We need a motorized scissor lift stage for our optics customers. They set the height of lasers, microscopes and fixtures on an optical table, and hand-cranked jacks are too slow and drift. It has to raise and lower 18 kg, placed centrally, through 130 mm, be no more than 115 mm high when down, and do the full travel in 30 seconds. It must hold its height with the power off, return to a stored height within 0.05 mm, and have its empty top parallel to the base within 0.1 mm.

The table has M6 holes on a 25 mm grid, and the top needs the same grid, plus M4 holes on 25 and 50 mm squares. Give us at least 220 x 130 mm of top. People use screws that are too long, so allow for tips 3 mm through the top. The whole thing gets 400 x 165 mm of table and should stay under 5 kg so one person can move it. It lives in a clean, dry lab, and the large surfaces must be dark because of stray laser light. It plugs into our existing controller: 24 V, up to 3 A a phase, nine-pin D-sub, male on the stage. Pin 1 is +5 V, 2 and 3 are the lower and upper limits (low when tripped), 4 is common, 6-7 and 8-9 are the motor phases.

We expect about 300 a year. It's a mid-priced instrument: accuracy comes first, but don't gold-plate it. We have mills, lathes and printers in house, and the usual outside suppliers for sheet metal, castings, mouldings, finishing, circuit boards and motion components.

The designer's answer:

**What the bottom of the travel asks**

A scissor is hardest to lift when it is flat. The push at the sliding end is the weight times the arms' horizontal span over their rise. The payload is 177 N, and the moving parts bring it to about 193 N. Everything in the drive is therefore sized at the lowest position, and height is bought with thrust.

**One tier, 210 mm arms**

I use one tier with 210 mm between end pivots. The pivots lie 14 mm from each 8 mm plate, so the top stands 44 mm above the arms' rise. The sliding pivots run from 202 to 89 mm from the fixed ones. The rise then goes from 57.4 to 190.2 mm, and the arms from 15.9 to 64.9 degrees. An arm of 180 mm could not reach that upper rise at all.

Two tiers with half-length arms would shorten the stage. At the same angles they double the push: 2 x 193 x 202/57.4 = 1,360 N against 680 N, with more pivots to add play.

The motor sits in line with the screw, outside the plates. Between the screw's tail support and the fixed pivot block only 49 mm is free, while motor and housing need 120 mm. The overhang is 108 mm, which the table space allows.

**A screw that holds without current**

A ball screw would need less torque, but it runs back and would need a brake. A ground Tr8 x 1 screw has a lead angle of 2.4 degrees, against a friction angle of 5.7 degrees at a coefficient of 0.10. A 2 mm lead would give about 5.2 degrees, too close to slipping.

At the lower switch the push is 193 x 201.4/59.5 = 653 N. At thread friction 0.15 the screw asks 653 N x 3.75 mm x tan(11.3 degrees) = 0.49 N m. Friction in guides and preloaded pivots brings this to an estimated 0.62 N m, and the push at the stop to about 860 N. A NEMA 23 stepper with 1.2 N m holding, and an assumed 0.9 N m running slowly, covers it. A 0.5 N m motor would stall.

The screw pushes the slider away from the motor. The push is greatest when the slider is closest to the thrust bearings, so the loaded length of screw is then shortest. A matched pair of angular contact bearings takes the thrust. A bearing in the tail support floats axially. A sprung bronze nut and the constant weight keep play to one side.

**Pivots that clear the screw**

The 56.4 mm motor puts the screw 28.5 mm above the bench, 6.5 mm above the lower pivots. A through shaft at the sliding pivot would hit the screw, so every arm end has its own 8 mm shoulder screw.

Each shoulder is sunk 6 mm into its block or slider. At 430 N a side, acting 6 mm out, the shoulder sees 430 x 6/50 = 52 MPa. If the 4.6 mm thread neck carried that bending, it would see 270 MPa.

Flanged bronze bushes turn on the shoulders. A disc spring under each end screw's head (about 150 N) and a wave washer at each centre pivot (30 N) remove end float.

**Guides in little height**

Each slider runs on two 10 mm hardened rods, in four bronze bushes. A standard ball bushing for this rod is 19 mm across, and the lower rods lie only 9 mm above the plate. With the slider near mid-span, each upper rod carries about 73 N and sags 73 x 152³/(48 x 210,000 x 491) = 0.05 mm. An 8 mm rod would sag 0.13 mm.

When the platform is up, its middle lies 24 mm beyond the sliding pivots, toward the motor. The sliders then carry 193 x 113/89 = 245 N, and the fixed upper pivots are pulled by 52 N.

The upper slider stays 4 mm below the platform, except for two ribs over its bushes. The ribs run between the rows of holes, so long screws pass them.

**Plates, arms and how they are made**

At 300 stages a year, tooling for castings is hard to justify, and the fits would need machining anyway. Plates, arms, blocks, sliders, housing and connector box are milled from 6061-T6 and anodised black, with the fits masked. Two steel plates of this size would weigh over 4 kg, most of the allowance.

Base and platform share one outline and hole grid, so their first milling operation is common. The base's end slots and the platform's four tapped corner holes follow in a separate step. The arms are 25 x 10 mm with shallow pockets, narrowed to 17 mm at the ends so that they pass over bench bolts. Bushes, collars, retainer, spacer and acetal stops are turned. The housing lid and the shims are laser-cut, and the guide rods are sawn from hardened shafting.

Parallelism would be costly to get from tolerances alone. A slotted steel shim lies under each upper rod block instead. It is chosen in 0.05 mm grades after running in, and slides out once two screws are slackened.

**Wiring that never moves**

Two small boards with Hall switches lie in recesses of the base, and a magnet in the lower slider trips them. A slot in each board sets its trip point. Their harness runs in a groove in the base, under the housing and up its side wall to the connector box. There, a board on the D-sub's tails takes plugs for harness and motor. The leads have slack, so the box comes off without soldering.

Bought in are the motor, disc coupling, screw and nut, bearings, shoulder screws, springs, Hall switches, magnet, connectors and fasteners.

**Assembly and service**

The housing, bearings, screw, rods, lower slider and tail support are built as one drive unit and lowered onto the doweled base. Coupling and motor follow from the end, then the connector box and lid. The arms are hung next. The platform, with its own guide already built, comes last on four pivots. Two oil holes in the lower slider feed its bushes; the upper slider has none, so its rods are oiled directly. The screw thread needs regular grease.

**Check against the brief**

- 18 kg, centred: to be tested. The estimate is 0.62 N m against 0.9; above a friction of about 0.2 the motor would stall at the bottom.
- Travel: met once the switches are set, with 130.2 mm between them and 132.8 mm between the stops. The lower one needs care, as 1 mm of slider there is 3.4 mm of lift.
- Lowest height: met, 103.5 mm at the switch and 101.4 mm on the stops.
- Full travel in 30 s: to be tested under load. It needs 111.3 mm of slider travel, or 223 rpm on average.
- Holds without power: met by the lead angle, at a friction of 0.10 or more.
- Return within 0.05 mm: to be tested.
- Empty top parallel within 0.1 mm: to be tested on each stage, and set lengthwise by shims. Across, arms 0.02 mm longer on one side tilt it by 0.02 x 210/59.5 = 0.07 mm from one side's arms to the other's at the bottom, or about 0.11 mm over the top's full width, so the tolerance on their length has yet to be fixed.
- Fixing to the table: met, with four M6 screws on its grid.
- Hole patterns: met, with 45 M6 holes on the grid and both M4 squares. In the middle of the platform, the 50 mm square would take four places of the M6 grid. It therefore lies 12.5 mm toward the motor, which sets its fixtures off centre. End slots like the base's would take the four outer corners, so the platform has tapped holes there.
- Top size: met, 250 x 148 mm.
- Screw tips 3 mm through: met, 3.5 mm passes everywhere. A plain far rod block would partly cover three M6 holes from below. The block and its shim are therefore notched under those three, to 4 mm below the platform, at the cost of 13% of the shim's seat. The block and shim at the motor end are the same parts.
- Table space: met without the bellows, at 358 x 148 mm and leaving out the controller's plug, which stands out at the side. With the stage centred in the 165 mm, plug and cable have 37 mm from the D-sub's flange. We must ask the buyer whether they count; if so, they need a hood that fits. The bellows is still to be checked: its folds may stand out 8.5 mm at each long side.
- Mass: met by estimate without the bellows, under 4.5 kg. That leaves the bellows 0.5 kg, to be checked once it is drawn.
- Dark surfaces: met on the large faces; rods and most screw heads stay bright.
- Controller: met for the motor, at 2.8 A of the 3 A, and for the given pins. The Hall switches only pull their lines low. If the controller has no pull-up resistors, which is to be confirmed, the connector board needs them.
- Price: not costed.

The weak spots are known. With 18 kg the platform may sag by an estimated 0.3 mm. The base is a thin plate and must be bolted down. The thrust tips the housing's foot with 860 N x 20.5 mm = 17.6 N m, and its two M5 screws keep it seated to about 22 N m, so their tightening torque matters. Driven into the upper stop, though, the motor pushes with about 1,180 N, and 24.2 N m lift the foot's edge. A longer foot or a lower motor current must be settled before release. The scissor has no guard, and hands must stay out while it runs. A dark bellows must close the gap between base and platform all round, and unfasten at the bottom to give access to the bench screws and for oil and grease. It adds mass, and its folds have to be worked out to fit the 36 mm left over the motor housing when down.

**Bare scissor**

The guard is missed: the model that follows doesn't have the bellows. That holds up release, since the arms can crush fingers.

design.py (build123d, millimetres) builds the pieces and their assembly, and ends with product, the parts list, where each made piece names the folder of its shop programs. Its other words: bodies: what moves as one, the first standing still; joins: how the copies of a body hold; joints: a tree, each at 0 in the pose drawn; flexible: thin and springy; stops: copies that meet at the end of a range; loops: pins that close a linkage; couples: gears, screws, belts and cables; cables: drawn only; order: each copy with the way it comes from, and how far; show: about six seconds of the product at work; carries: the load of its use; yearly: how many are made in a year; spec: the ratings, loads, sizes and flows of such a product; drives: what moves each axis; tools: tool points with their payload. Part 1 of 2:

FILE: design.py
"""Motorized scissor lift stage: 250 x 148 platform, 130 mm of lift, 18 kg."""

import math

from build123d import *


# Plates: metric optical table grid, M6 at 25 mm
PLATE_L, PLATE_W, PLATE_T, PLATE_R, PLATE_EDGE = 250, 148, 8, 4, 0.8
GRID = 25
GRID_M4 = [((i * k + 0.5 - k) * GRID, j * k * GRID) for k in (0.5, 1) for i in (-1, 1) for j in (-1, 1)]  # the 50 mm square lies half a step toward the motor, between the M6 holes
GRID_M6 = [(i * GRID, j * GRID) for j in range(-2, 3) for i in range(-4, 5) if (abs(i), abs(j)) != (4, 2)]  # the corners are slots in the base and tapped in the platform
SLOT_W, SLOT_X, SLOT_Y = 6.6, 4 * GRID, 2 * GRID
SLOT_SEAT_W, SLOT_SEAT_DEEP = 13, 2  # at the fixed pivots the base's slots sink an M6 bolt and its washer under the arms
BENCH_HOLES = [(3 * GRID, j * GRID) for j in (-1, 1)]  # two holes of the base's grid pass M6 cap screws, which a key reaches from above
BLIND_GRIP, BLIND_THREAD, BLIND_DRILL = 4.8, 5.9, 7  # M4 holes under the platform

# Scissor
ARM_L, ARM_ANGLE = 210, 35
ARM_W, ARM_END_W, ARM_T, ARM_STEP_X, ARM_STEP_R, ARM_EDGE = 25, 17, 10, 82, 3.2, 0.5
POCKET_X, POCKET_L, POCKET_W, POCKET_DEEP, POCKET_R = 45, 66, 17, 2.5, 3.2
PIVOT_X, PIVOT_H = 113, 14  # the fixed pivots: from the plate's middle, and from its inner face
INNER_Y = 36  # half width of what carries the inner arms
FLANGE_T, BUSH_PROUD = 1, 0.25  # a bush's flange lies between the links, and an end bush stands proud to bear the collar
OUTER_Y = INNER_Y + FLANGE_T + ARM_T
END_PIN, END_SEAT, END_FLANGE = 8, 11, 14  # bushes
CENTRE_PIN, CENTRE_SEAT, CENTRE_FLANGE = 10, 13, 16  # bushes
END_SHOULDER, CENTRE_SHOULDER = 20, 25  # ISO 7379
END_COLLAR_D, CENTRE_COLLAR_D, COLLAR_T, COLLAR_EDGE = 16, 17, 2.2, 0.1
DISC_D, DISC_BORE, DISC_T, DISC_FREE = 16, 8.2, 0.4, 0.9  # DIN 2093 C under each end pivot's head, pressed to 0.55: 150 N
WAVE_D, WAVE_BORE, WAVE_T, WAVE_FITTED = 16, 10.2, 0.2, 0.8  # wave washer under each centre pivot's head, 1.23 high when free: 30 N
PIVOT_PILOT, PIVOT_THREAD, PIVOT_DRILL = 6, 18.5, 20.1  # the pilot bears the arm's load
BLOCK_T, BLOCK_H = 16, 22
BLOCK_FOOT_Y, BLOCK_RELIEF = 42, 6  # the lower block's ends clear the bench bolts and their spanner
LOWER_BLOCK_SCREWS, LOWER_BLOCK_DOWEL_Y, LOWER_BLOCK_THREAD = (-21, 0, 21), 10.5, 13.5
UPPER_BLOCK_SCREW_Y, UPPER_BLOCK_DOWEL_Y, UPPER_BLOCK_SCREW_L = 8.5, 28, 20

# Guides
ROD_BLOCK_T, ROD_BLOCK_W, ROD_BLOCK_H = 12, 60, 16
TAIL_FACE, TAIL_T, TAIL_W, TAIL_H = 41, 15, 41, 31
TAIL_SCREW_X, TAIL_SCREW_Y = 10, 14  # from its face
TAIL_SCREW_L, TAIL_DOWEL_X, TAIL_SOCKET = 30, 4, 6.2
ROD_D, ROD_L, ROD_H, ROD_PLAY, SOCKET_DEEP = 10, 168, 9, 0.2, 8.2
LOWER_ROD_Y, UPPER_ROD_Y, UPPER_ROD_H = 13.5, 18.25, 10  # the upper rods lie between two rows of the grid
ROD_BLOCK_SCREW_Y, ROD_BLOCK_SCREW_L, ROD_BLOCK_DOWEL_X = 8, 16, 2.5
SHIM_T, SHIM_INSET, SHIM_R, SHIM_DOWEL_SLOT = 0.5, 1, 1, 4.2  # a shim under each rod block sets the platform parallel
SHIM_L, SHIM_W = ROD_BLOCK_T - 2 * SHIM_INSET, ROD_BLOCK_W - 2 * SHIM_INSET
FOOT_T, FOOT_SCREW_Y = 12, 22.5
FOOT_SCREW_L, BASE_GRIP, SUPPORT_DOWEL_Y = 50, 7.5, 5
SLIDER_T, SLIDER_GAP, LOWER_SLIDER_H = 24, 1.5, 30
RIB_W, RIB_GAP, TIP_ROOM, TIP_W = 7, 2.5, 4, 7  # the upper slider and the rod blocks pass screws that stand 3.5 out of the platform
OIL_D, OIL_Y, OIL_CUP = 3, 11, 0.8
GUIDE_SEAT, GUIDE_BUSH_L = 12, 8
STOP_D, SHORT_STOP_L, LONG_STOP_L = 14, 12, 5  # the arms stop at 15.9 and 64.9 degrees
DOWEL_D, DOWEL_L, DOWEL_IN_PLATE, DOWEL_IN_BLOCK = 4, 10, 5, 6

# Motor: NEMA 23 face
AXIS_Z = 28.5
MOTOR_S, MOTOR_L, MOTOR_FLANGE, MOTOR_R, MOTOR_SCOOP, MOTOR_EYE = 56.4, 54, 5, 4, 12, 11
MOTOR_PITCH, MOTOR_PILOT, MOTOR_PILOT_H, MOTOR_SHAFT, MOTOR_SHAFT_L = 47.14, 38.1, 1.6, 8, 21
MOTOR_THREAD, LEAD_EXIT, WIRE_D = 8.2, 10, 1.5

# Housing, measured from the motor's face and the screw's axis
HOUSING_L, HOUSING_W, HOUSING_TOP, HOUSING_EDGE = 66, 56, 27, 2.5
CAVITY_X0, CAVITY_X1, CAVITY_W, CAVITY_FLOOR, CAVITY_R = 10, 47.5, 40, -20, 6.5
THRUST_X = 50  # floor of the retainer's pilot, where the bearing seat begins
STEP_X, STEP_Z = HOUSING_L - FOOT_T - 0.2, PLATE_T - AXIS_Z  # the foot stands on the base's end
WIRE_ROOM_L, WIRE_ROOM_DEEP = 44, 6.5  # behind the connector box, walled off from the coupling
RISER_X, RISER_L, RISER_W = 34, 10, 5  # the harness's plug goes up through it
CHANNEL_DEEP, CHANNEL_TURN_X, CHANNEL_SLANT = 6.5, 46, 9  # under the housing, from the base's groove to the riser
LID_T, LID_W, LID_THREAD = 1.5, HOUSING_W - 2 * HOUSING_EDGE, 5.5
LID_SCREWS = [(5, -18), (5, 18), (58, -12), (58, 12)]
BOX_L, BOX_H, BOX_T, BOX_R, BOX_EDGE, BOX_SCREW_Z, BOX_SPOT = 52, 28, 17, 1.5, 0.5, 10, 1
BOX_ROOM_L, BOX_ROOM_H, BOX_ROOM_DEEP, BOX_ROOM_R = 46, 14, 13.5, 3.2
NOTCH_W, NOTCH_DEEP = 8, 9
DSUB_PITCH, DSUB_CUT_L, DSUB_CUT_W, DSUB_CUT_R, DSUB_FLANGE_T = 25, 20, 11.2, 2.6, 0.8  # DE-9 to IEC 60807
DSUB_PINS = [((k - 2) * 2.77, 1.42) for k in range(5)] + [((k - 1.5) * 2.77, -1.42) for k in range(4)]
DSUB_BACK, DSUB_STAND = 4, 6.3  # its shell and insert behind the flange
JACK_D, JACK_PITCH = 2.845, 0.635  # 4-40 UNC

LINK_L, LINK_W, LINK_R, DSUB_HOLE, XH_HOLE, SOLDER_TAIL = 44, 13.4, 3, 1, 0.95, 3
XH, SH, DF52 = (12.4, 5.75, 7, 0.75, 2.05, 9.8), (8, 2.9, 4.25, 0.4, 1.3, 6.3), (4.6, 1.75, 2.8, 0.3, 0.6, 4.4)  # length, width, height, wall, floor, height with the plug
XH_PITCH, SH_PITCH, DF52_PITCH = 2.5, 1, 0.8
PLUG_GRIP, CRIMP_DEEP = 0.04, 1.5  # a plug's friction lock, and how far in its leads meet their contacts
XH_X, XH_OFFSET, SH_X, SH_Y, DF52_X = 17.4, 0.5, -11.2, -4.45, -2.7  # places on their boards
XH_PINS = [(XH_X, (k - 1.5) * XH_PITCH) for k in range(4)]

SCREW_D, LEAD, JOURNAL_D, DRIVE_END_D, TAIL_END_D = 8, 1, 8, 6, 5
SCREW_COLLAR_D, SCREW_COLLAR_L, FLATS, FLATS_L, RUN_OUT = 12, 8, 10, 6, 1  # a spanner holds the flats while the lock nut is tightened
THRUST_OD, THRUST_W, THRUST_SHOULDER_D = 22, 7, 18  # 708 angular contact pair
THRUST_SEAT = 2 * THRUST_W - 0.3  # the pair stands proud, so that the retainer clamps it
FLOAT_OD, FLOAT_W, FLOAT_INSET = 16, 5, 2  # 625
RETAINER_D, RETAINER_T, RETAINER_PCD = 35, 4, 29
KEY_PIN_D, KEY_PIN_L, KEY_PIN_ANGLE = 3, 8, 45  # it clocks the retainer to its screws
SPACER_D, SPACER_L, LOCK_NUT_L, LOCK_PITCH = 12, 4.5, 6.5, 1
JOURNAL_L, LOCK_THREAD_L, DRIVE_END_L, TAIL_END_L, RELIEF_L = 25.5, 7.5, 13.5, 7.5, 2
CLIP_GROOVE_D, CLIP_GROOVE_W, CLIP_T = 4.8, 0.7, 0.6  # DIN 471
COUPLING_D, COUPLING_L, COUPLING_X = 26, 26, 11
NUT_D, NUT_L, NUT_FLANGE_T, NUT_FLANGE_R, NUT_EAR_R = 14, 22, 5, 7.5, 3
NUT_SCREW_Y, NUT_SCREW_L, NUT_SCREW_SINK, NUT_SLIT_Z = 15.5, 25, 3.3, 17

# Limit switches and their cable groove
GROOVE_W, GROOVE_DEEP, GROOVE_Y, GROOVE_END_X, GROOVE_TURN_X = 6, 5, -37, 81, -108
GROOVE_EXIT_Y, CORE_D = -14, 0.6
LIMIT_SCREW_XS, LIMIT_SCREW_Y = (-80, 20.5), -42.4
HALL_Y, MAGNET_X, MAGNET_D = -33, 3, 3  # a switch trips 3 mm from the magnet, whose south pole is down
BOARD_L, BOARD_W, BOARD_T, BOARD_R, BOARD_Y = 25, 15.6, 1.6, 4, -4.6  # its middle from the Hall switch
BOARD_SLOT_X, BOARD_SLOT_L, BOARD_SLOT_W = 8.4, 5.1, 2.7  # one slot for each end of the travel
RECESS_L, RECESS_W, RECESS_DEEP, RECESS_R = 27, 16, 2, 4.2

# Fits
PRESS, SLIP, RUN, COLLAR_PLAY = 0.04, 0.02, 0.03, 0.1
CLOSE = 0.03  # a bush's bore closes by up to this much when it is pressed in
GROUND = 0.01  # a ground h8 shoulder lies so far under its size
NUT_PLAY = 0.5  # the nut finds the screw's axis before its flange is tightened
LEAD_IN, EDGE, RING_EDGE, THREAD_EDGE, RELIEF = 0.4, 0.5, 0.3, 0.7, 1.6  # a relief lies so many pitches under its thread's diameter
PILOT_SEAT, FLOAT_SEAT, MAGNET_SEAT, STOP_BORE = MOTOR_PILOT + 0.05, FLOAT_OD + 0.01, MAGNET_D + 0.1, ROD_D - 0.1
RETAINER_SEAT, KEY_PIN_HOLE = RETAINER_D + 0.1, KEY_PIN_D + 0.1
PITCH = {2: 0.4, 2.5: 0.45, 3: 0.5, 4: 0.7, 5: 0.8, 6: 1, 8: 1.25}
TAP_DRILL = {2: 1.6, 2.5: 2.05, 3: 2.5, 4: 3.3, 5: 4.2, 6: 5, JACK_D: 2.25}
CLEAR = {2: 2.4, 2.5: 2.9, 3: 3.4, 4: 4.5, 5: 5.5}
CBORE = {2.5: 5, 3: 6, 4: 7.5, 5: 9}
CSK = 2.24  # ISO 10642 head, in diameters
POINT = math.tan(math.radians(20))  # a 140 degree drill's tip, in radii

# Places that follow from the sizes
SPAN, RISE = ARM_L * math.cos(math.radians(ARM_ANGLE)), ARM_L * math.sin(math.radians(ARM_ANGLE))
SLIDER_X, CENTRE_X = PIVOT_X - SPAN, PIVOT_X - SPAN / 2
LOWER_Z = PLATE_T + PIVOT_H
UPPER_Z, CENTRE_Z = LOWER_Z + RISE, LOWER_Z + RISE / 2
PLATFORM_Z = UPPER_Z + PIVOT_H
HEAD_X, HEAD_FACE = (FOOT_T - PLATE_L) / 2, FOOT_T - PLATE_L / 2
ROD_X = HEAD_FACE - SOCKET_DEEP + ROD_PLAY
FAR_BLOCK_X = ROD_X + ROD_L + ROD_PLAY - SOCKET_DEEP + ROD_BLOCK_T / 2
MOTOR_X = HEAD_FACE - HOUSING_L
FOOT_X = HOUSING_L - FOOT_T / 2
SHOULDER_X = MOTOR_X + THRUST_X + THRUST_SEAT
SCREW_L = TAIL_FACE + FLOAT_INSET - SHOULDER_X
AXIS_H = AXIS_Z - PLATE_T
SLIDER_MIN, SLIDER_MAX = HEAD_FACE + SHORT_STOP_L + SLIDER_T / 2, TAIL_FACE - LONG_STOP_L - SLIDER_T / 2
SIDES = (-1, 1)
MOTOR_HOLES = [(i * MOTOR_PITCH / 2, j * MOTOR_PITCH / 2) for i in SIDES for j in SIDES]
RETAINER_HOLES = [(RETAINER_PCD / 2 * i, RETAINER_PCD / 2 * j) for i, j in ((1, 0), (0, 1), (-1, 0), (0, -1))]
KEY_PIN_AT = (RETAINER_PCD / 2 * math.cos(math.radians(KEY_PIN_ANGLE)), RETAINER_PCD / 2 * math.sin(math.radians(KEY_PIN_ANGLE)))
GROOVE_PATH = [(GROOVE_END_X, GROOVE_Y), (GROOVE_TURN_X, GROOVE_Y), (GROOVE_TURN_X, GROOVE_EXIT_Y), (-PLATE_L / 2 - GROOVE_W, GROOVE_EXIT_Y)]
CHANNEL_PATH = [(STEP_X + GROOVE_W, GROOVE_EXIT_Y), (CHANNEL_TURN_X, GROOVE_EXIT_Y), (CHANNEL_TURN_X - CHANNEL_SLANT, GROOVE_EXIT_Y - CHANNEL_SLANT)]
RISER_Y = WIRE_ROOM_DEEP - HOUSING_W / 2 - RISER_W / 2
HALL_XS = [x + s * BOARD_SLOT_X for x, s in zip(LIMIT_SCREW_XS, SIDES)]
RECESSES = [(x, HALL_Y + BOARD_Y) for x in HALL_XS]
LIMIT_SCREWS = [(x, LIMIT_SCREW_Y) for x in LIMIT_SCREW_XS]
FOOT_TAPS = [(HEAD_X, s * FOOT_SCREW_Y) for s in SIDES]
TAIL_TAPS = [(TAIL_FACE + TAIL_SCREW_X, s * TAIL_SCREW_Y) for s in SIDES]
BASE_SINKS = [(PIVOT_X, y) for y in LOWER_BLOCK_SCREWS]
BASE_DOWELS = [(x, s * y) for x, y in ((HEAD_X, SUPPORT_DOWEL_Y), (TAIL_FACE + TAIL_DOWEL_X, SUPPORT_DOWEL_Y), (PIVOT_X, LOWER_BLOCK_DOWEL_Y)) for s in SIDES]
ROD_BLOCK_TAPS = [(x, s * ROD_BLOCK_SCREW_Y) for x in (HEAD_X, FAR_BLOCK_X) for s in SIDES]
UPPER_BLOCK_TAPS = [(PIVOT_X, s * UPPER_BLOCK_SCREW_Y) for s in SIDES]
SHIM_SLOTS = [(0, -ROD_BLOCK_SCREW_Y, CLEAR[4]), (ROD_BLOCK_DOWEL_X, 0, SHIM_DOWEL_SLOT), (0, ROD_BLOCK_SCREW_Y, CLEAR[4])]
TIP_X = FAR_BLOCK_X - 2 * GRID  # three M6 holes of the platform lie over the far block's edge
TIP_WAYS = [((TIP_X - ROD_BLOCK_T, 0), (TIP_X, 0)), *(((TIP_X, s * (GRID + ROD_BLOCK_T)), (TIP_X, s * GRID)) for s in SIDES)]
PLATFORM_DOWELS = [(HEAD_X + ROD_BLOCK_DOWEL_X, 0), (FAR_BLOCK_X - ROD_BLOCK_DOWEL_X, 0), *((PIVOT_X, s * UPPER_BLOCK_DOWEL_Y) for s in SIDES)]

# Turns that point a piece's z along the product's axes
UP, DOWN, FORE, AFT = (0, 0, 0), (180, 0, 0), (0, 90, 0), (0, -90, 0)
OUT = {-1: (90, 0, 0), 1: (-90, 0, 0)}
ON_FLOOR = (Align.CENTER, Align.CENTER, Align.MIN)


def turned(outline):
    """A solid of revolution about z, from (radius, z) corners."""
    with BuildPart() as part:
        with BuildSketch(Plane.XZ):
            Polygon(*outline, align=None)
        revolve(axis=Axis.Z)
    return part.part


def hole(*steps, lead=0, point=False, out=0):
    """The room of a hole down from z = 0: (diameter, depth) steps, with a chamfer at the mouth, and a drill's point or a chamfer at the far end."""
    r = steps[0][0] / 2
    outline, top = [(0, 0), *([(r + lead, 0)] if lead else [])], lead
    for d, depth in steps:
        outline += [(d / 2, -top), (d / 2, -depth)]
        r, top = d / 2, depth
    if out:
        outline[-1:] = [(r, out - top), (r + out, -top)]
    return turned([*outline, (0, -top - point * r * POINT)])


def drill_depth(d, thread):
    return round(thread + 1.5 * PITCH[d] + 0.2, 1)


def tapped(d, thread):
    return hole((d, thread), (TAP_DRILL[d], drill_depth(d, thread)), point=True)


def countersunk(d, depth):
    return hole((CLEAR[d], depth), lead=(CSK * d - CLEAR[d]) / 2)


def dowel_hole(d, depth):
    return hole((d, depth), (DOWEL_D - 0.2, depth + 0.6), lead=0.3, point=True)


def pivot_hole():
    """Pilot and thread for an ISO 7379 shoulder screw."""
    return hole((END_PIN, PIVOT_PILOT), (6, PIVOT_THREAD), (TAP_DRILL[6], PIVOT_DRILL), lead=0.3, point=True)


def rod_socket(depth=SOCKET_DEEP):
    return hole((ROD_D + SLIP, depth), lead=LEAD_IN)


def sleeve(bore, d, length, edge=RING_EDGE):
    with BuildPart() as part:
        Cylinder(d / 2, length, align=ON_FLOOR)
        Hole(bore / 2)
        chamfer(part.edges().filter_by(GeomType.CIRCLE), edge)
    return part.part


def end_edges(part, axis):
    """The edges round the two faces at the ends of an axis."""
    groups = part.edges().group_by(axis)
    return groups[0] + groups[-1]


def grid_plate(slotted):
    with BuildPart() as plate:
        with BuildSketch():
            RectangleRounded(PLATE_L, PLATE_W, PLATE_R)
            if slotted:
                with Locations(*[(i * PLATE_L / 2, j * SLOT_Y) for i in SIDES for j in SIDES]):
                    SlotCenterToCenter(PLATE_L - 2 * SLOT_X, SLOT_W, mode=Mode.SUBTRACT)
        extrude(amount=PLATE_T)
        chamfer(end_edges(plate, Axis.Z), PLATE_EDGE)
        with Locations(*GRID_M6):
            Hole(6 / 2)
        with Locations(*GRID_M4):
            Hole(4 / 2)
    return plate.part


def cable_way(corners):
    with BuildSketch() as way:
        for a, b in zip(corners, corners[1:]):
            SlotCenterPoint(((a[0] + b[0]) / 2, (a[1] + b[1]) / 2), b, GROOVE_W)
    return way.sketch


def make_base_plate():
    with BuildPart() as base:
        add(grid_plate(slotted=True))
        with BuildSketch(Plane.XY.offset(PLATE_T)):
            with Locations(*[(PLATE_L / 2, s * SLOT_Y) for s in SIDES]):
                SlotCenterToCenter(PLATE_L - 2 * SLOT_X, SLOT_SEAT_W)
        extrude(amount=-SLOT_SEAT_DEEP, mode=Mode.SUBTRACT)
        with Locations(*BENCH_HOLES):
            Hole(SLOT_W / 2)
        with BuildSketch(Plane.XY.offset(PLATE_T)):
            add(cable_way(GROOVE_PATH))
        extrude(amount=-GROOVE_DEEP, mode=Mode.SUBTRACT)
        with BuildSketch(Plane.XY.offset(PLATE_T)):
            with Locations(*RECESSES):
                RectangleRounded(RECESS_L, RECESS_W, RECESS_R)
        extrude(amount=-RECESS_DEEP, mode=Mode.SUBTRACT)
        with Locations(*LIMIT_SCREWS):
            Hole(2.5 / 2)
        with Locations(*FOOT_TAPS):
            Hole(5 / 2)
        with Locations(*TAIL_TAPS):
            Hole(4 / 2)
        with Locations(*[Location((x, y, 0), DOWN) for x, y in BASE_SINKS]):
            add(countersunk(5, PLATE_T), mode=Mode.SUBTRACT)
        with Locations(*[(x, y, PLATE_T) for x, y in BASE_DOWELS]):
            add(dowel_hole(DOWEL_D - SLIP, DOWEL_IN_PLATE), mode=Mode.SUBTRACT)
    return base.part


def make_platform():
    with BuildPart() as platform:
        add(grid_plate(slotted=False))
        with GridLocations(2 * SLOT_X, 2 * SLOT_Y, 2, 2):
            Hole(6 / 2)
        with Locations(*[Location((x, y, 0), DOWN) for x, y in ROD_BLOCK_TAPS + UPPER_BLOCK_TAPS]):
            add(hole((4, BLIND_THREAD), (TAP_DRILL[4], BLIND_DRILL)), mode=Mode.SUBTRACT)
        with Locations(*[Location((x, y, 0), DOWN) for x, y in PLATFORM_DOWELS]):
            add(dowel_hole(DOWEL_D - SLIP, DOWEL_IN_PLATE), mode=Mode.SUBTRACT)
    return platform.part


def make_arm():
    with BuildPart() as arm:
        with BuildSketch() as outline:
            SlotCenterToCenter(ARM_L, ARM_END_W)
            Rectangle(2 * ARM_STEP_X, ARM_W)
            roots = [v for v in outline.vertices() if math.isclose(abs(v.X), ARM_STEP_X) and math.isclose(abs(v.Y), ARM_END_W / 2)]
            fillet(roots, ARM_STEP_R)  # the cutter's radius
        extrude(amount=ARM_T)
        chamfer(end_edges(arm, Axis.Z), ARM_EDGE)
        with BuildSketch(Plane.XY, Plane.XY.offset(ARM_T - POCKET_DEEP)):
            with GridLocations(2 * POCKET_X, 0, 2, 1):
                RectangleRounded(POCKET_L, POCKET_W, POCKET_R)
        extrude(amount=POCKET_DEEP, mode=Mode.SUBTRACT)
        with Locations(*[(s * ARM_L / 2, 0, ARM_T) for s in SIDES]):
            add(hole((END_SEAT, ARM_T), lead=LEAD_IN, out=LEAD_IN), mode=Mode.SUBTRACT)
        with Locations((0, 0, ARM_T)):
            add(hole((CENTRE_SEAT, ARM_T), lead=LEAD_IN, out=LEAD_IN), mode=Mode.SUBTRACT)
    return arm.part


# Blocks and sliders are drawn with the face of their plate at z = 0.
def pivot_block(half_width):
    with BuildPart() as block:
        Box(BLOCK_T, 2 * half_width, BLOCK_H, align=ON_FLOOR)
        chamfer(end_edges(block, Axis.Z), EDGE)
        with Locations(*[Location((0, s * half_width, PIVOT_H), OUT[s]) for s in SIDES]):
            add(pivot_hole(), mode=Mode.SUBTRACT)
    return block.part


def make_lower_pivot_block():
    with BuildPart() as block:
        add(pivot_block(OUTER_Y))
        with Locations(*[(0, s * OUTER_Y, 0) for s in SIDES]):
            Box(BLOCK_T, 2 * (OUTER_Y - BLOCK_FOOT_Y), BLOCK_RELIEF, align=ON_FLOOR, mode=Mode.SUBTRACT)
        with Locations(*[Location((0, y, 0), DOWN) for y in LOWER_BLOCK_SCREWS]):
            add(tapped(5, LOWER_BLOCK_THREAD), mode=Mode.SUBTRACT)
        with Locations(*[Location((0, s * LOWER_BLOCK_DOWEL_Y, 0), DOWN) for s in SIDES]):
            add(dowel_hole(DOWEL_D + SLIP, DOWEL_IN_BLOCK), mode=Mode.SUBTRACT)
    return block.part


def make_upper_pivot_block():
    with BuildPart() as block:
        add(pivot_block(INNER_Y))
        with Locations(*[(0, s * UPPER_BLOCK_SCREW_Y, BLOCK_H) for s in SIDES]):
            CounterBoreHole(CLEAR[4] / 2, CBORE[4] / 2, BLOCK_H - UPPER_BLOCK_SCREW_L + BLIND_GRIP)
        with Locations(*[Location((0, s * UPPER_BLOCK_DOWEL_Y, 0), DOWN) for s in SIDES]):
            add(dowel_hole(DOWEL_D + SLIP, DOWEL_IN_BLOCK), mode=Mode.SUBTRACT)
    return block.part


def slider(half_width, gap, height, rod_y, rod_h):
    with BuildPart() as part:
        with Locations((0, 0, gap)):
            Box(SLIDER_T, 2 * half_width, height - gap, align=ON_FLOOR)
        chamfer(end_edges(part, Axis.X), EDGE)
        with Locations(*[Location((SLIDER_T / 2, s * rod_y, rod_h), FORE) for s in SIDES]):
            add(hole((GUIDE_SEAT, SLIDER_T), lead=0.3, out=0.3), mode=Mode.SUBTRACT)
        with Locations(*[Location((0, s * half_width, PIVOT_H), OUT[s]) for s in SIDES]):
            add(pivot_hole(), mode=Mode.SUBTRACT)
    return part.part


def make_lower_slider():
    """Its pivot holes and oil holes open into the room between the guide bushes."""
    with BuildPart() as part:
        add(slider(INNER_Y, SLIDER_GAP, LOWER_SLIDER_H, LOWER_ROD_Y, ROD_H))
        with Locations(Location((-SLIDER_T / 2, 0, AXIS_H), AFT)):
            add(hole((NUT_D + NUT_PLAY, SLIDER_T), lead=0.3, out=0.3), mode=Mode.SUBTRACT)
        with Locations(*[Location((SLIDER_T / 2, s * NUT_SCREW_Y, AXIS_H), FORE) for s in SIDES]):
            CounterBoreHole(CLEAR[3] / 2, CBORE[3] / 2, NUT_SCREW_SINK)
        with Locations(*[(0, s * OIL_Y, LOWER_SLIDER_H) for s in SIDES]):
            add(hole((OIL_D, LOWER_SLIDER_H - ROD_H), lead=OIL_CUP), mode=Mode.SUBTRACT)
        with Locations(Location((MAGNET_X, HALL_Y, SLIDER_GAP), DOWN)):
            add(hole((MAGNET_SEAT, MAGNET_D)), mode=Mode.SUBTRACT)
    return part.part


def make_upper_slider():
    """Only the ribs over its bushes come near the platform, and they run between the rows of holes."""
    with BuildPart() as part:
        add(slider(OUTER_Y, RIB_GAP, BLOCK_H, UPPER_ROD_Y, UPPER_ROD_H))
        with BuildSketch():
            Rectangle(SLIDER_T, 2 * OUTER_Y)
            with GridLocations(0, 2 * UPPER_ROD_Y, 1, 2):
                Rectangle(SLIDER_T, RIB_W, mode=Mode.SUBTRACT)
        extrude(amount=TIP_ROOM, mode=Mode.SUBTRACT)
    return part.part


def make_rod_block():
    with BuildPart() as block:
        with Locations((0, 0, SHIM_T)):
            Box(ROD_BLOCK_T, ROD_BLOCK_W, ROD_BLOCK_H - SHIM_T, align=ON_FLOOR)
        chamfer(end_edges(block, Axis.Z), EDGE)
        with Locations(*[Location((ROD_BLOCK_T / 2, s * UPPER_ROD_Y, UPPER_ROD_H), FORE) for s in SIDES]):
            add(rod_socket(), mode=Mode.SUBTRACT)
        with Locations(*[(0, s * ROD_BLOCK_SCREW_Y, ROD_BLOCK_H) for s in SIDES]):
            CounterBoreHole(CLEAR[4] / 2, CBORE[4] / 2, ROD_BLOCK_H - ROD_BLOCK_SCREW_L + BLIND_GRIP)
        with Locations(Location((ROD_BLOCK_DOWEL_X, 0, SHIM_T), DOWN)):
            add(dowel_hole(DOWEL_D + SLIP, DOWEL_IN_BLOCK), mode=Mode.SUBTRACT)
        with BuildSketch():  # room for the tips of long screws
            for way in TIP_WAYS:
                SlotCenterPoint(*way, TIP_W)
        extrude(amount=TIP_ROOM, mode=Mode.SUBTRACT)
    return block.part


def make_shim():
    """Its slots are open toward the rods, so that it slides in round the block's dowel and slackened screws."""
    with BuildPart() as shim:
        with BuildSketch():
            RectangleRounded(SHIM_L, SHIM_W, SHIM_R)
            for x, y, width in SHIM_SLOTS:
                SlotCenterPoint((SHIM_L / 2, y), (x, y), width, mode=Mode.SUBTRACT)
            for way in TIP_WAYS:
                SlotCenterPoint(*way, TIP_W, mode=Mode.SUBTRACT)
        extrude(amount=SHIM_T)
    return shim.part


def make_tail_support():
    with BuildPart() as support:
        Box(TAIL_T, TAIL_W, TAIL_H, align=(Align.MIN, Align.CENTER, Align.MIN))
        chamfer(end_edges(support, Axis.X), EDGE)
        with Locations(Location((0, 0, AXIS_H), AFT)):
            add(hole((FLOAT_SEAT, TAIL_T), lead=LEAD_IN, out=LEAD_IN), mode=Mode.SUBTRACT)
        with Locations(*[Location((0, s * LOWER_ROD_Y, ROD_H), AFT) for s in SIDES]):
            add(rod_socket(TAIL_SOCKET), mode=Mode.SUBTRACT)
        with Locations(*[(TAIL_SCREW_X, s * TAIL_SCREW_Y, TAIL_H) for s in SIDES]):
            CounterBoreHole(CLEAR[4] / 2, CBORE[4] / 2, TAIL_H - TAIL_SCREW_L + BASE_GRIP)
        with Locations(*[Location((TAIL_DOWEL_X, s * SUPPORT_DOWEL_Y, 0), DOWN) for s in SIDES]):
            add(dowel_hole(DOWEL_D + SLIP, DOWEL_IN_BLOCK), mode=Mode.SUBTRACT)
    return support.part


def make_motor_housing():
    half = HOUSING_W / 2
    with BuildPart() as housing:
        with BuildSketch(Plane.XZ):
            Polygon((0, -half), (STEP_X, -half), (STEP_X, STEP_Z), (HOUSING_L, STEP_Z), (HOUSING_L, HOUSING_TOP), (0, HOUSING_TOP), align=None)
        extrude(amount=half, both=True)
        chamfer(housing.edges().filter_by(Axis.X).group_by(Axis.Z)[-1], HOUSING_EDGE)
        with BuildSketch(Plane.XY.offset(CAVITY_FLOOR)):
            with Locations(((CAVITY_X0 + CAVITY_X1) / 2, 0)):
                RectangleRounded(CAVITY_X1 - CAVITY_X0, CAVITY_W, CAVITY_R)
        extrude(amount=HOUSING_W, mode=Mode.SUBTRACT)
        with Locations(Location((0, 0, 0), AFT)):
            add(hole((PILOT_SEAT, CAVITY_X0 + CAVITY_R), (RETAINER_SEAT, THRUST_X), lead=LEAD_IN), mode=Mode.SUBTRACT)
        with Locations(Location((THRUST_X, 0, 0), AFT)):
            add(hole((THRUST_OD, THRUST_SEAT), (THRUST_SHOULDER_D, HOUSING_L - THRUST_X), lead=LEAD_IN), mode=Mode.SUBTRACT)
        with Locations(*[Location((0, y, z), AFT) for y, z in MOTOR_HOLES]):
            add(tapped(4, MOTOR_THREAD), mode=Mode.SUBTRACT)
        with Locations(*[Location((HOUSING_L, y, z), FORE) for y, z in RETAINER_HOLES]):
            add(countersunk(3, HOUSING_L - THRUST_X), mode=Mode.SUBTRACT)
        with Locations(Location((HOUSING_L, *KEY_PIN_AT), FORE)):
            add(hole((KEY_PIN_HOLE, HOUSING_L - THRUST_X)), mode=Mode.SUBTRACT)
        with Locations(*[Location((HOUSING_L, s * LOWER_ROD_Y, ROD_H - AXIS_H), FORE) for s in SIDES]):
            add(rod_socket(), mode=Mode.SUBTRACT)
        with Locations(*[(FOOT_X, s * FOOT_SCREW_Y, HOUSING_TOP) for s in SIDES]):
            CounterBoreHole(CLEAR[5] / 2, CBORE[5] / 2, HOUSING_TOP - STEP_Z - FOOT_SCREW_L + BASE_GRIP)
        with Locations(*[Location((FOOT_X, s * SUPPORT_DOWEL_Y, STEP_Z), DOWN) for s in SIDES]):
            add(dowel_hole(DOWEL_D + SLIP, DOWEL_IN_BLOCK), mode=Mode.SUBTRACT)
        with Locations(*[(x, y, HOUSING_TOP) for x, y in LID_SCREWS]):
            add(tapped(2, LID_THREAD), mode=Mode.SUBTRACT)
        with BuildSketch(Plane.XZ.offset(half)):  # the leads' slack lies behind the connector box
            with Locations((BOX_L / 2, 0)):
                RectangleRounded(WIRE_ROOM_L, BOX_ROOM_H, BOX_ROOM_R)
        extrude(amount=-WIRE_ROOM_DEEP, mode=Mode.SUBTRACT)
        with Locations(*[Location((BOX_L / 2, -half, s * BOX_SCREW_Z), OUT[-1]) for s in SIDES]):
            add(hole((2.5, half - CAVITY_W / 2)), mode=Mode.SUBTRACT)
        with BuildSketch(Plane.XY.offset(-half)):  # the harness comes in from the base's groove
            add(cable_way(CHANNEL_PATH))
        extrude(amount=CHANNEL_DEEP, mode=Mode.SUBTRACT)
        with BuildSketch(Plane.XY.offset(-half)):
            with Locations((RISER_X, RISER_Y)):
                SlotOverall(RISER_L, RISER_W)
        extrude(amount=half, mode=Mode.SUBTRACT)
    return housing.part


def make_housing_lid():
    with BuildPart() as lid:
        with BuildSketch():
            Rectangle(HOUSING_L, LID_W, align=(Align.MIN, Align.CENTER))
            with Locations(*[(FOOT_X + FOOT_T / 2, s * (FOOT_SCREW_Y + FOOT_T / 2)) for s in SIDES]):
                RectangleRounded(FOOT_T + CBORE[5], FOOT_T + CBORE[5], CBORE[5] / 2, mode=Mode.SUBTRACT)
        extrude(amount=LID_T)
        with Locations(*[(x, y, LID_T) for x, y in LID_SCREWS]):
            add(countersunk(2, LID_T), mode=Mode.SUBTRACT)
    return lid.part


def make_connector_box():
    """Open toward the housing at z = 0."""
    with BuildPart() as box:
        with BuildSketch():
            RectangleRounded(BOX_L, BOX_H, BOX_R)
        extrude(amount=BOX_T)
        chamfer(box.edges().group_by(Axis.Z)[-1], BOX_EDGE)
        with BuildSketch():
            RectangleRounded(BOX_ROOM_L, BOX_ROOM_H, BOX_ROOM_R)
        extrude(amount=BOX_ROOM_DEEP, mode=Mode.SUBTRACT)
        with BuildSketch():
            RectangleRounded(DSUB_CUT_L, DSUB_CUT_W, DSUB_CUT_R)
            with GridLocations(DSUB_PITCH, 0, 2, 1):
                Circle(JACK_D / 2)
        extrude(amount=BOX_T, mode=Mode.SUBTRACT)
        with Locations(*[(0, s * BOX_SCREW_Z, BOX_T) for s in SIDES]):
            CounterBoreHole(CLEAR[2.5] / 2, CBORE[2.5] / 2, BOX_SPOT)
        with BuildSketch(Plane.YZ.offset(-BOX_L / 2)):
            SlotOverall(2 * NOTCH_DEEP, NOTCH_W, rotation=90)
        extrude(amount=BOX_L / 4, mode=Mode.SUBTRACT)
    return box.part


def make_bearing_retainer():
    with BuildPart() as retainer:
        add(sleeve(THRUST_SHOULDER_D, RETAINER_D, RETAINER_T, EDGE))
        with Locations(*RETAINER_HOLES):
            Hole(3 / 2)
        with Locations(KEY_PIN_AT):
            Hole((KEY_PIN_D - SLIP) / 2)
    return retainer.part


def make_bearing_spacer():
    return sleeve(JOURNAL_D + RUN, SPACER_D, SPACER_L)


def make_guide_rod():
    with BuildPart() as rod:
        Cylinder(ROD_D / 2, ROD_L, align=ON_FLOOR)
        chamfer(rod.edges().filter_by(GeomType.CIRCLE), EDGE)
    return rod.part


def make_guide_bush():
    return sleeve(ROD_D + RUN + CLOSE, GUIDE_SEAT + PRESS, GUIDE_BUSH_L)


def flanged_bush(bore, seat, flange, length):
    with BuildPart() as bush:
        Cylinder((seat + PRESS) / 2, length, align=ON_FLOOR)
        chamfer(bush.edges().group_by(Axis.Z)[-1], RING_EDGE)
        with Locations((0, 0, -FLANGE_T)):
            Cylinder(flange / 2, FLANGE_T, align=ON_FLOOR)
        with Locations((0, 0, length)):
            add(hole((bore + CLOSE, length + FLANGE_T), lead=RING_EDGE, out=RING_EDGE), mode=Mode.SUBTRACT)
    return bush.part


def make_end_bush():
    return flanged_bush(END_PIN, END_SEAT, END_FLANGE, ARM_T + BUSH_PROUD)


def make_centre_bush():
    return flanged_bush(CENTRE_PIN, CENTRE_SEAT, CENTRE_FLANGE, ARM_T)


def make_end_collar():
    return sleeve(END_PIN + COLLAR_PLAY, END_COLLAR_D, COLLAR_T, COLLAR_EDGE)


def make_centre_collar():
    return sleeve(CENTRE_PIN + COLLAR_PLAY, CENTRE_COLLAR_D, COLLAR_T, COLLAR_EDGE)


def make_short_stop():
    return sleeve(STOP_BORE, STOP_D, SHORT_STOP_L)


def make_long_stop():
    return sleeve(STOP_BORE, STOP_D, LONG_STOP_L)


def make_limit_board():
    """The Hall switch stands at the origin."""
    with BuildPart() as board:
        with BuildSketch():
            with Locations((0, BOARD_Y)):
                RectangleRounded(BOARD_L, BOARD_W, BOARD_R)
            with Locations(*[(s * BOARD_SLOT_X, LIMIT_SCREW_Y - HALL_Y) for s in SIDES]):
                SlotOverall(BOARD_SLOT_L, BOARD_SLOT_W, mode=Mode.SUBTRACT)
        extrude(amount=BOARD_T)
    return board.part


def make_connector_board():
    """The D-sub stands on its top, the sockets for motor and harness on its underside."""
    with BuildPart() as board:
        with BuildSketch():
            RectangleRounded(LINK_L, LINK_W, LINK_R)
        extrude(amount=BOARD_T)
        with Locations(*DSUB_PINS):
            Hole(DSUB_HOLE / 2)
        with Locations(*XH_PINS):
            Hole(XH_HOLE / 2)
    return board.part


# Bought parts
def make_lead_screw():
    """Along z from the thrust shoulder."""
    c, r, j, e, t = (d / 2 for d in (SCREW_COLLAR_D, SCREW_D, JOURNAL_D, DRIVE_END_D, TAIL_END_D))
    low, high = -JOURNAL_L - DRIVE_END_L, SCREW_L + TAIL_END_L
    with BuildPart() as screw:
        add(turned([(0, low), (e - EDGE, low), (e, low + EDGE), (e, -JOURNAL_L), (j - THREAD_EDGE, -JOURNAL_L), (j, THREAD_EDGE - JOURNAL_L), (j, 0), (c, 0), (c, SCREW_COLLAR_L),
                    (r, SCREW_COLLAR_L), (r, SCREW_L - EDGE), (r - EDGE, SCREW_L), (t, SCREW_L), (t, high - EDGE), (t - EDGE, high), (0, high)]))
        for z, width, d in ((LOCK_THREAD_L - JOURNAL_L, RELIEF_L, JOURNAL_D - RELIEF * LOCK_PITCH), (SCREW_L + FLOAT_W, CLIP_GROOVE_W, CLIP_GROOVE_D)):
            with BuildSketch(Plane.XY.offset(z)):
                Circle(SCREW_D)
                Circle(d / 2, mode=Mode.SUBTRACT)
            extrude(amount=width, mode=Mode.SUBTRACT)
        with BuildSketch(Plane.XY.offset(SCREW_COLLAR_L)):
            Circle(SCREW_COLLAR_D)
            Rectangle(SCREW_COLLAR_D + 1, FLATS, mode=Mode.SUBTRACT)
        extrude(amount=-FLATS_L, mode=Mode.SUBTRACT)
    return screw.part


def make_lead_nut():
    """Along z, the flange below z = 0. Its slit end is sprung against the flanks to take up wear."""
    spread = math.acos((NUT_FLANGE_R - NUT_EAR_R) / NUT_SCREW_Y)
    hub, ear = [(x + r * math.cos(spread), r * math.sin(spread)) for x, r in ((0, NUT_FLANGE_R), (NUT_SCREW_Y, NUT_EAR_R))]
    flank = [ear, hub, (-hub[0], hub[1]), (-ear[0], ear[1])]
    with BuildPart() as nut:
        with BuildSketch():
            Circle(NUT_FLANGE_R)
            with GridLocations(2 * NUT_SCREW_Y, 0, 2, 1):
                Circle(NUT_EAR_R)
            Polygon(*flank, *[(-x, -y) for x, y in flank], align=None)
        extrude(amount=-NUT_FLANGE_T)
        Cylinder(NUT_D / 2, NUT_L, align=ON_FLOOR)
        chamfer(nut.edges().group_by(Axis.Z)[-1], EDGE)
        Hole(SCREW_D / 2)
        with GridLocations(2 * NUT_SCREW_Y, 0, 2, 1):
            Hole(3 / 2)
        with Locations((0, NUT_D / 4, NUT_SLIT_Z)):
            Box(NUT_D, NUT_D, 1, mode=Mode.SUBTRACT)
    return nut.part


def make_motor_body():
    """The flange's face lies on z = 0, the leads leave at -y."""
    with BuildPart() as motor:
        with BuildSketch():
            RectangleRounded(MOTOR_S, MOTOR_S, MOTOR_R)
            with Locations(*MOTOR_HOLES):
                Circle(5.1 / 2, mode=Mode.SUBTRACT)
        extrude(amount=-MOTOR_FLANGE)
        with BuildSketch(Plane.XY.offset(-MOTOR_FLANGE)) as stack:
            Rectangle(MOTOR_S, MOTOR_S)
            with GridLocations(MOTOR_S, MOTOR_S, 2, 2):
                Circle(MOTOR_SCOOP, mode=Mode.SUBTRACT)
            fillet(stack.vertices(), 1.2)
        extrude(amount=MOTOR_FLANGE - MOTOR_L)
        chamfer(motor.edges().group_by(Axis.Z)[0], EDGE)
        Cylinder(MOTOR_PILOT / 2, MOTOR_PILOT_H, align=ON_FLOOR)
        with Locations(Location((0, 0, -MOTOR_L), DOWN)):
            add(hole((MOTOR_EYE, 4), (MOTOR_SHAFT + 0.2, MOTOR_L + MOTOR_PILOT_H)), mode=Mode.SUBTRACT)
        with BuildSketch(Plane.XZ.offset(MOTOR_S / 2)):
            with Locations((0, -LEAD_EXIT)):
                SlotOverall(4 * WIRE_D + 2, WIRE_D + 1)
        extrude(amount=-2, mode=Mode.SUBTRACT)
    return motor.part


def make_motor_shaft():
    with BuildPart() as shaft:
        with Locations((0, 0, 3 - MOTOR_L)):
            Cylinder(MOTOR_SHAFT / 2, MOTOR_L + MOTOR_SHAFT_L - 3, align=ON_FLOOR)
        chamfer(shaft.edges().filter_by(GeomType.CIRCLE), EDGE)
        with Locations((0, MOTOR_SHAFT - 0.5, MOTOR_SHAFT_L)):
            Box(MOTOR_SHAFT, MOTOR_SHAFT, 30, mode=Mode.SUBTRACT)
    return shaft.part


def make_coupling():
    """Two slit hubs, each with its clamp screw, and the disc pack between them."""
    hub, screw_y = 11.5, 8
    with BuildPart() as coupling:
        with Locations((0, 0, 0), (0, 0, COUPLING_L - hub)):
            Cylinder(COUPLING_D / 2, hub, align=ON_FLOOR)
        chamfer(coupling.edges().filter_by(GeomType.CIRCLE), EDGE)
        with Locations((0, 0, COUPLING_L / 2)):
            Cylinder(COUPLING_D / 2 - 0.5, 0.6)
            with PolarLocations(9, 4, 45):
                Cylinder(2.5, COUPLING_L - 2 * hub)
        with Locations((0, 0, COUPLING_L)):
            Hole(DRIVE_END_D / 2)
        with Locations(Location((0, 0, 0), DOWN)):
            Hole(MOTOR_SHAFT / 2, COUPLING_L - hub)
        with Locations((0, COUPLING_D / 2, 0), (0, COUPLING_D / 2, COUPLING_L)):
            Box(1, COUPLING_D, 2 * hub, mode=Mode.SUBTRACT)
        with Locations(*[Location((-4, screw_y, z), AFT) for z in (4, COUPLING_L - 4)]):
            Cylinder(3, 10, align=ON_FLOOR, mode=Mode.SUBTRACT)
            add(cap_screw(3, 10))
    return coupling.part


def bearing_ring(bore, d, width, shield=0):
    with BuildPart() as ring:
        add(sleeve(bore, d, width, 0.2))
        if shield:
            with Locations((0, 0, 0), (0, 0, width)):
                Cylinder(shield / 2, 0.6, mode=Mode.SUBTRACT)
    return ring.part


def make_lock_nut():
    with BuildPart() as nut:
        with BuildSketch():
            Rectangle(14, 14)
            Circle(8.5, mode=Mode.INTERSECT)
            Circle(JOURNAL_D / 2, mode=Mode.SUBTRACT)
        extrude(amount=LOCK_NUT_L)
        with BuildSketch(Plane.YZ.offset(-7)):  # socket of its locking screw
            with Locations((0, LOCK_NUT_L / 2)):
                RegularPolygon(0.75, 6, major_radius=False)
        extrude(amount=1.5, mode=Mode.SUBTRACT)
    return nut.part


def make_circlip():
    inner = CLIP_GROOVE_D / 2
    with BuildPart() as ring:
        with BuildSketch():
            with Locations((0, 0.2)):
                Circle(inner + 0.9)
            with Locations((0, -3.5)):
                Rectangle(4.2, 4)
            Circle(inner + 2.5, mode=Mode.INTERSECT)
            Circle(inner, mode=Mode.SUBTRACT)
            Rectangle(0.8, 10, align=(Align.CENTER, Align.MAX), mode=Mode.SUBTRACT)
            with Locations((-1.25, -3.7), (1.25, -3.7)):
                Circle(0.5, mode=Mode.SUBTRACT)
        extrude(amount=CLIP_T)
    return ring.part


def make_disc_spring():
    """At its free height, so that it reaches into the head that presses it."""
    return turned([(DISC_D / 2, 0), (DISC_D / 2, DISC_T), (DISC_BORE / 2, DISC_FREE), (DISC_BORE / 2, DISC_FREE - DISC_T)])


def make_wave_washer():
    """Three waves, at its working height."""
    wave, turns = (WAVE_FITTED - WAVE_T) / 2, [math.radians(10 * k) for k in range(36)]
    rims = [Edge.make_spline([(d / 2 * math.cos(a), d / 2 * math.sin(a), wave + wave * math.cos(3 * a)) for a in turns], periodic=True) for d in (WAVE_BORE, WAVE_D)]
    with BuildPart() as washer:
        extrude(Face.make_surface_from_curves(*rims), amount=WAVE_T, dir=(0, 0, 1))
    return washer.part


def socketed(outline, top, key, depth):
    """A turned screw with a hexagon socket in its head."""
    with BuildPart() as screw:
        add(turned(outline))
        with BuildSketch(Plane.XY.offset(top)):
            RegularPolygon(key / 2, 6, major_radius=False)
        extrude(amount=-depth, mode=Mode.SUBTRACT)
    return screw.part


def shank(d, length):
    return [(0, -length), (0.38 * d, -length), (d / 2, 0.12 * d - length)]


def cap_screw(d, length):
    head, key = {2.5: (4.5, 2), 3: (5.5, 2.5), 4: (7, 3), 5: (8.5, 4)}[d]
    return socketed([*shank(d, length), (d / 2, 0), (head / 2, 0), (head / 2, 0.9 * d), (head / 2 - 0.1 * d, d), (0, d)], d, key, 0.55 * d)


def countersunk_screw(d, length):
    return socketed([*shank(d, length), (d / 2, (1 - CSK) * d / 2), (CSK * d / 2, 0), (0, 0)], 0, {2: 1.3, 3: 2, 5: 3}[d], 0.4 * d)


def make_limit_screw():
    return socketed([*shank(2.5, 6), (1.25, 0), (2.35, 0), (2.35, 0.25), (1.9, 0.9), (1, 1.4), (0, 1.4)], 1.4, 1.5, 0.9)


def shoulder_screw(d, length, m, thread, head, tall, key):
    """ISO 7379, shoulder ground to h8; it seats on z = 0."""
    r, neck = (d - GROUND) / 2, m / 2 - 0.7 * PITCH[m]
    outline = [*shank(m, thread), (m / 2, -2.6), (neck, -2.6), (neck, 0), (r - 0.25, 0), (r, 0.25), (r, length), (head / 2, length),
               (head / 2, length + tall - 0.8), (head / 2 - 0.8, length + tall), (0, length + tall)]
    return socketed(outline, length + tall, key, 0.6 * tall)


def make_centre_nut():
    with BuildPart() as nut:
        with BuildSketch():
            RegularPolygon(13 / 2, 6, major_radius=False)
        extrude(amount=6.8)
        add(turned([(4, 0), (6.5, 0), (7.5, 0.8), (7.5, 6), (6.5, 6.8), (4, 6.8)]), mode=Mode.INTERSECT)
        add(turned([(4, 6.8), (6.1, 6.8), (6.1, 8.3), (5.2, 9.2), (4, 9.2)]))
    return nut.part


def solid_pin(d, length, edge):
    with BuildPart() as pin:
        Cylinder(d / 2, length, align=ON_FLOOR)
        chamfer(pin.edges().filter_by(GeomType.CIRCLE), edge)
    return pin.part


def d_shape(length, width, radius):
    with BuildSketch() as shape:
        Trapezoid(length, width, 80, rotation=180)
        fillet(shape.vertices(), radius)
    return shape.sketch


def make_connector_shell():
    """The flange lies on z = 0."""
    with BuildPart() as shell:
        with BuildSketch():
            RectangleRounded(30.8, 12.5, 1)
            with GridLocations(DSUB_PITCH, 0, 2, 1):
                Circle(3.05 / 2, mode=Mode.SUBTRACT)
        extrude(amount=DSUB_FLANGE_T)
        extrude(d_shape(18.6, 9.2, 2.6), amount=DSUB_FLANGE_T + 5.9, dir=(0, 0, 1))
        extrude(d_shape(19.8, 10.6, 2.6), amount=DSUB_BACK, dir=(0, 0, -1))
        extrude(d_shape(17.6, 8.4, 2.2), amount=10, both=True, mode=Mode.SUBTRACT)
    return shell.part


def make_connector_insert():
    with BuildPart() as insert:
        with BuildSketch(Plane.XY.offset(-DSUB_STAND)):
            add(d_shape(17.6, 8.4, 2.2))
        extrude(amount=DSUB_STAND + DSUB_FLANGE_T)
        with Locations(*DSUB_PINS):
            Cylinder(0.5, 5.8, align=ON_FLOOR)
        with Locations(*[(x, y, -DSUB_STAND - SOLDER_TAIL) for x, y in DSUB_PINS]):
            Cylinder(0.3, SOLDER_TAIL, align=ON_FLOOR)
    return insert.part


def plug_body(length, width, height, wall, floor, mated, grip=0):
    """As it sits in its socket, with the rib that keys it."""
    with BuildPart() as body:
        with BuildSketch(Plane.XY.offset(floor)):
            Rectangle(length - 2 * wall + grip, width - 2 * wall)
            Rectangle(length / 4, width / 2, align=(Align.CENTER, Align.MIN))
        extrude(amount=mated - floor)
    return body.part


def wire_plug(sizes, ways, pitch, wire, offset=0):
    with BuildPart() as plug:
        add(plug_body(*sizes, PLUG_GRIP))
        with Locations((0, offset, sizes[-1])):
            with GridLocations(pitch, 0, ways, 1):
                Hole((wire + 0.05) / 2, CRIMP_DEEP)
    return plug.part


def wire_socket(sizes, tails=()):
    """Open toward +z."""
    with BuildPart() as socket:
        Box(*sizes[:3], align=ON_FLOOR)
        add(plug_body(*sizes), mode=Mode.SUBTRACT)
        for x, y in tails:
            with Locations((x, y, -SOLDER_TAIL)):
                Box(0.6, 0.6, SOLDER_TAIL, align=ON_FLOOR)
    return socket.part

def make_jack_screw():
    with BuildPart() as jack:
        with BuildSketch():
            RegularPolygon(4.75 / 2, 6, major_radius=False)
            Circle(JACK_D / 2, mode=Mode.SUBTRACT)
        extrude(amount=4.8)
        Cylinder(JACK_D / 2 + 0.2, 1, align=ON_FLOOR)
        add(turned([*shank(JACK_D, 4.8), (JACK_D / 2, 0), (0, 0)]))
    return jack.part


def make_hall_switch():
    """SOT-23W."""
    with BuildPart() as chip:
        Box(1.9, 2.9, 1, align=ON_FLOOR)
        with Locations((-1.1, 0.95), (-1.1, -0.95), (1.1, 0)):
            Box(0.8, 0.4, 0.2, align=ON_FLOOR)
    return chip.part


def at(x, y, z, turn=UP):
    return Location((x, y, z), turn)


def on_axis(x, turn=FORE):
    return at(x, 0, AXIS_Z, turn)


def arm_place(side, carrier_y, slope):
    return at(CENTRE_X, side * (carrier_y + FLANGE_T), CENTRE_Z, (0, slope, 0)) * Rotation(*OUT[side])


def on_pivot(pivot, side, out):
    """A place on a pivot's axis, so far out from the face of its block or slider."""
    x, carrier_y, z = pivot
    return at(x, side * (carrier_y + out), z, OUT[side])


# Arms: inner front, inner rear, outer front, outer rear
ARMS = [arm_place(s, y, slope) for y, slope in ((INNER_Y, -ARM_ANGLE), (OUTER_Y, ARM_ANGLE)) for s in SIDES]
# End pivots: lower slider, lower block, upper block, upper slider
PIVOTS = [(SLIDER_X, INNER_Y, LOWER_Z), (PIVOT_X, OUTER_Y, LOWER_Z), (PIVOT_X, INNER_Y, UPPER_Z), (SLIDER_X, OUTER_Y, UPPER_Z)]
CENTRE = (CENTRE_X, INNER_Y, CENTRE_Z)
LOWER_RODS = [(s * LOWER_ROD_Y, PLATE_T + ROD_H) for s in SIDES]
UPPER_RODS = [(s * UPPER_ROD_Y, PLATFORM_Z - UPPER_ROD_H) for s in SIDES]
ROD_BLOCKS = [at(HEAD_X, 0, PLATFORM_Z, DOWN), at(FAR_BLOCK_X, 0, PLATFORM_Z, (0, 180, 0))]
BOX = at(MOTOR_X + BOX_L / 2, -HOUSING_W / 2, AXIS_Z, OUT[-1])
LINK = BOX * Pos(0, 0, BOX_T - DSUB_STAND - BOARD_T)
MOTOR_SOCKET, HARNESS_SOCKET = LINK * at(XH_X - XH_OFFSET, 0, 0, DOWN) * Rotation(0, 0, 90), LINK * at(SH_X, SH_Y, 0, DOWN)
BOARD_Z = PLATE_T - RECESS_DEEP
LIMIT_SOCKETS = [at(x + DF52_X, GROOVE_Y, BOARD_Z - DF52[1] / 2, AFT) * Rotation(0, 0, 90) for x in HALL_XS]
SEAT_X, TAIL_BEARING_X, NUT_X = SHOULDER_X - 2 * THRUST_W, TAIL_FACE + FLOAT_INSET, SLIDER_X - SLIDER_T / 2
WASHER_T = 1.6

if __name__ == "__main__":
    arm, rod, rod_block, shim, board, hall = make_arm(), make_guide_rod(), make_rod_block(), make_shim(), make_limit_board(), make_hall_switch()
    guide_bush, end_bush, centre_bush = make_guide_bush(), make_end_bush(), make_centre_bush()
    end_collar, centre_collar, short_stop, long_stop = make_end_collar(), make_centre_collar(), make_short_stop(), make_long_stop()
    end_pivot, centre_pivot = shoulder_screw(END_PIN, END_SHOULDER, 6, 11, 13, 5.5, 4), shoulder_screw(CENTRE_PIN, CENTRE_SHOULDER, 8, 13, 16, 7, 5)
    thrust_inner, thrust_outer = bearing_ring(JOURNAL_D, 12.5, THRUST_W), bearing_ring(13, THRUST_OD, THRUST_W, 19)
    centre_nut, washer, dowel = make_centre_nut(), sleeve(8.4, 16, WASHER_T, 0.1), solid_pin(DOWEL_D, DOWEL_L, 0.4)
    disc_spring, wave_washer, limit_socket, limit_plug = make_disc_spring(), make_wave_washer(), wire_socket(DF52), wire_plug(DF52, 3, DF52_PITCH, CORE_D)
    jack_screw, limit_screw = make_jack_screw(), make_limit_screw()
    motor_screw, nut_screw, box_screw = cap_screw(4, 12), cap_screw(3, NUT_SCREW_L), cap_screw(2.5, 20)
    housing_screw, tail_screw = cap_screw(5, FOOT_SCREW_L), cap_screw(4, TAIL_SCREW_L)
    rod_block_screw, upper_block_screw = cap_screw(4, ROD_BLOCK_SCREW_L), cap_screw(4, UPPER_BLOCK_SCREW_L)
    lower_block_screw, retainer_screw, lid_screw = countersunk_screw(5, 20), countersunk_screw(3, 20), countersunk_screw(2, 6)
    assembly = Compound(children=[
        at(0, 0, 0) * make_base_plate(),  # Base plate-1
        at(0, 0, PLATFORM_Z) * make_platform(),  # Platform-1
        *[place * arm for place in ARMS],  # Arm
        at(PIVOT_X, 0, PLATE_T) * make_lower_pivot_block(),  # Lower pivot block-1
        at(PIVOT_X, 0, PLATFORM_Z, DOWN) * make_upper_pivot_block(),  # Upper pivot block-1
        at(SLIDER_X, 0, PLATE_T) * make_lower_slider(),  # Lower slider-1
        at(SLIDER_X, 0, PLATFORM_Z, DOWN) * make_upper_slider(),  # Upper slider-1
        *[place * rod_block for place in ROD_BLOCKS],  # Rod block
        *[place * shim for place in ROD_BLOCKS],  # Shim
        at(TAIL_FACE, 0, PLATE_T) * make_tail_support(),  # Tail support-1
        on_axis(MOTOR_X, UP) * make_motor_housing(),  # Motor housing-1
        at(MOTOR_X, 0, AXIS_Z + HOUSING_TOP) * make_housing_lid(),  # Housing lid-1
        BOX * make_connector_box(),  # Connector box-1
        on_axis(SHOULDER_X) * make_lead_screw(),  # Lead screw-1
        on_axis(NUT_X) * Rotation(0, 0, 90) * make_lead_nut(),  # Lead nut-1
        on_axis(SEAT_X, AFT) * make_bearing_retainer(),  # Bearing retainer-1
        on_axis(SEAT_X, AFT) * Pos(*KEY_PIN_AT, RETAINER_T - KEY_PIN_L) * solid_pin(KEY_PIN_D, KEY_PIN_L, 0.3),  # Retainer pin-1
        on_axis(SEAT_X, AFT) * make_bearing_spacer(),  # Bearing spacer-1
        *[at(ROD_X, y, z, FORE) * rod for y, z in LOWER_RODS + UPPER_RODS],  # Guide rod
        *[at(SLIDER_X + s * SLIDER_T / 2, y, z, (0, -90 * s, 0)) * guide_bush for y, z in LOWER_RODS + UPPER_RODS for s in SIDES],  # Guide bush
        *[at(HEAD_FACE, y, z, FORE) * short_stop for y, z in LOWER_RODS],  # Short stop
        *[at(TAIL_FACE, y, z, AFT) * long_stop for y, z in LOWER_RODS],  # Long stop
        *[place * Pos(s * ARM_L / 2, 0, 0) * end_bush for place in ARMS for s in SIDES],  # End bush
        *[place * centre_bush for place in ARMS],  # Centre bush
        *[on_pivot(p, s, FLANGE_T + ARM_T + BUSH_PROUD) * end_collar for p in PIVOTS for s in SIDES],  # End collar
        *[on_pivot(p, s, FLANGE_T + ARM_T + BUSH_PROUD + COLLAR_T) * disc_spring for p in PIVOTS for s in SIDES],  # Disc spring
        *[on_pivot(CENTRE, s, 2 * (FLANGE_T + ARM_T)) * centre_collar for s in SIDES],  # Centre collar
        *[on_pivot(CENTRE, s, CENTRE_SHOULDER - WAVE_FITTED) * wave_washer for s in SIDES],  # Wave washer
        *[at(x, HALL_Y, BOARD_Z) * board for x in HALL_XS],  # Limit board
        *[at(x, HALL_Y, BOARD_Z + BOARD_T) * hall for x in HALL_XS],  # Hall switch
        *[place * limit_socket for place in LIMIT_SOCKETS],  # Limit socket
        *[place * limit_plug for place in LIMIT_SOCKETS],  # Limit plug
        at(SLIDER_X + MAGNET_X, HALL_Y, PLATE_T + SLIDER_GAP) * solid_pin(MAGNET_D, MAGNET_D, 0.15),  # Magnet-1
        on_axis(MOTOR_X) * make_motor_body(),  # Motor body-1
        on_axis(MOTOR_X) * make_motor_shaft(),  # Motor shaft-1
        on_axis(MOTOR_X + COUPLING_X) * make_coupling(),  # Coupling-1
        *[on_axis(SEAT_X + k * THRUST_W) * thrust_inner for k in (1, 0)],  # Thrust bearing inner
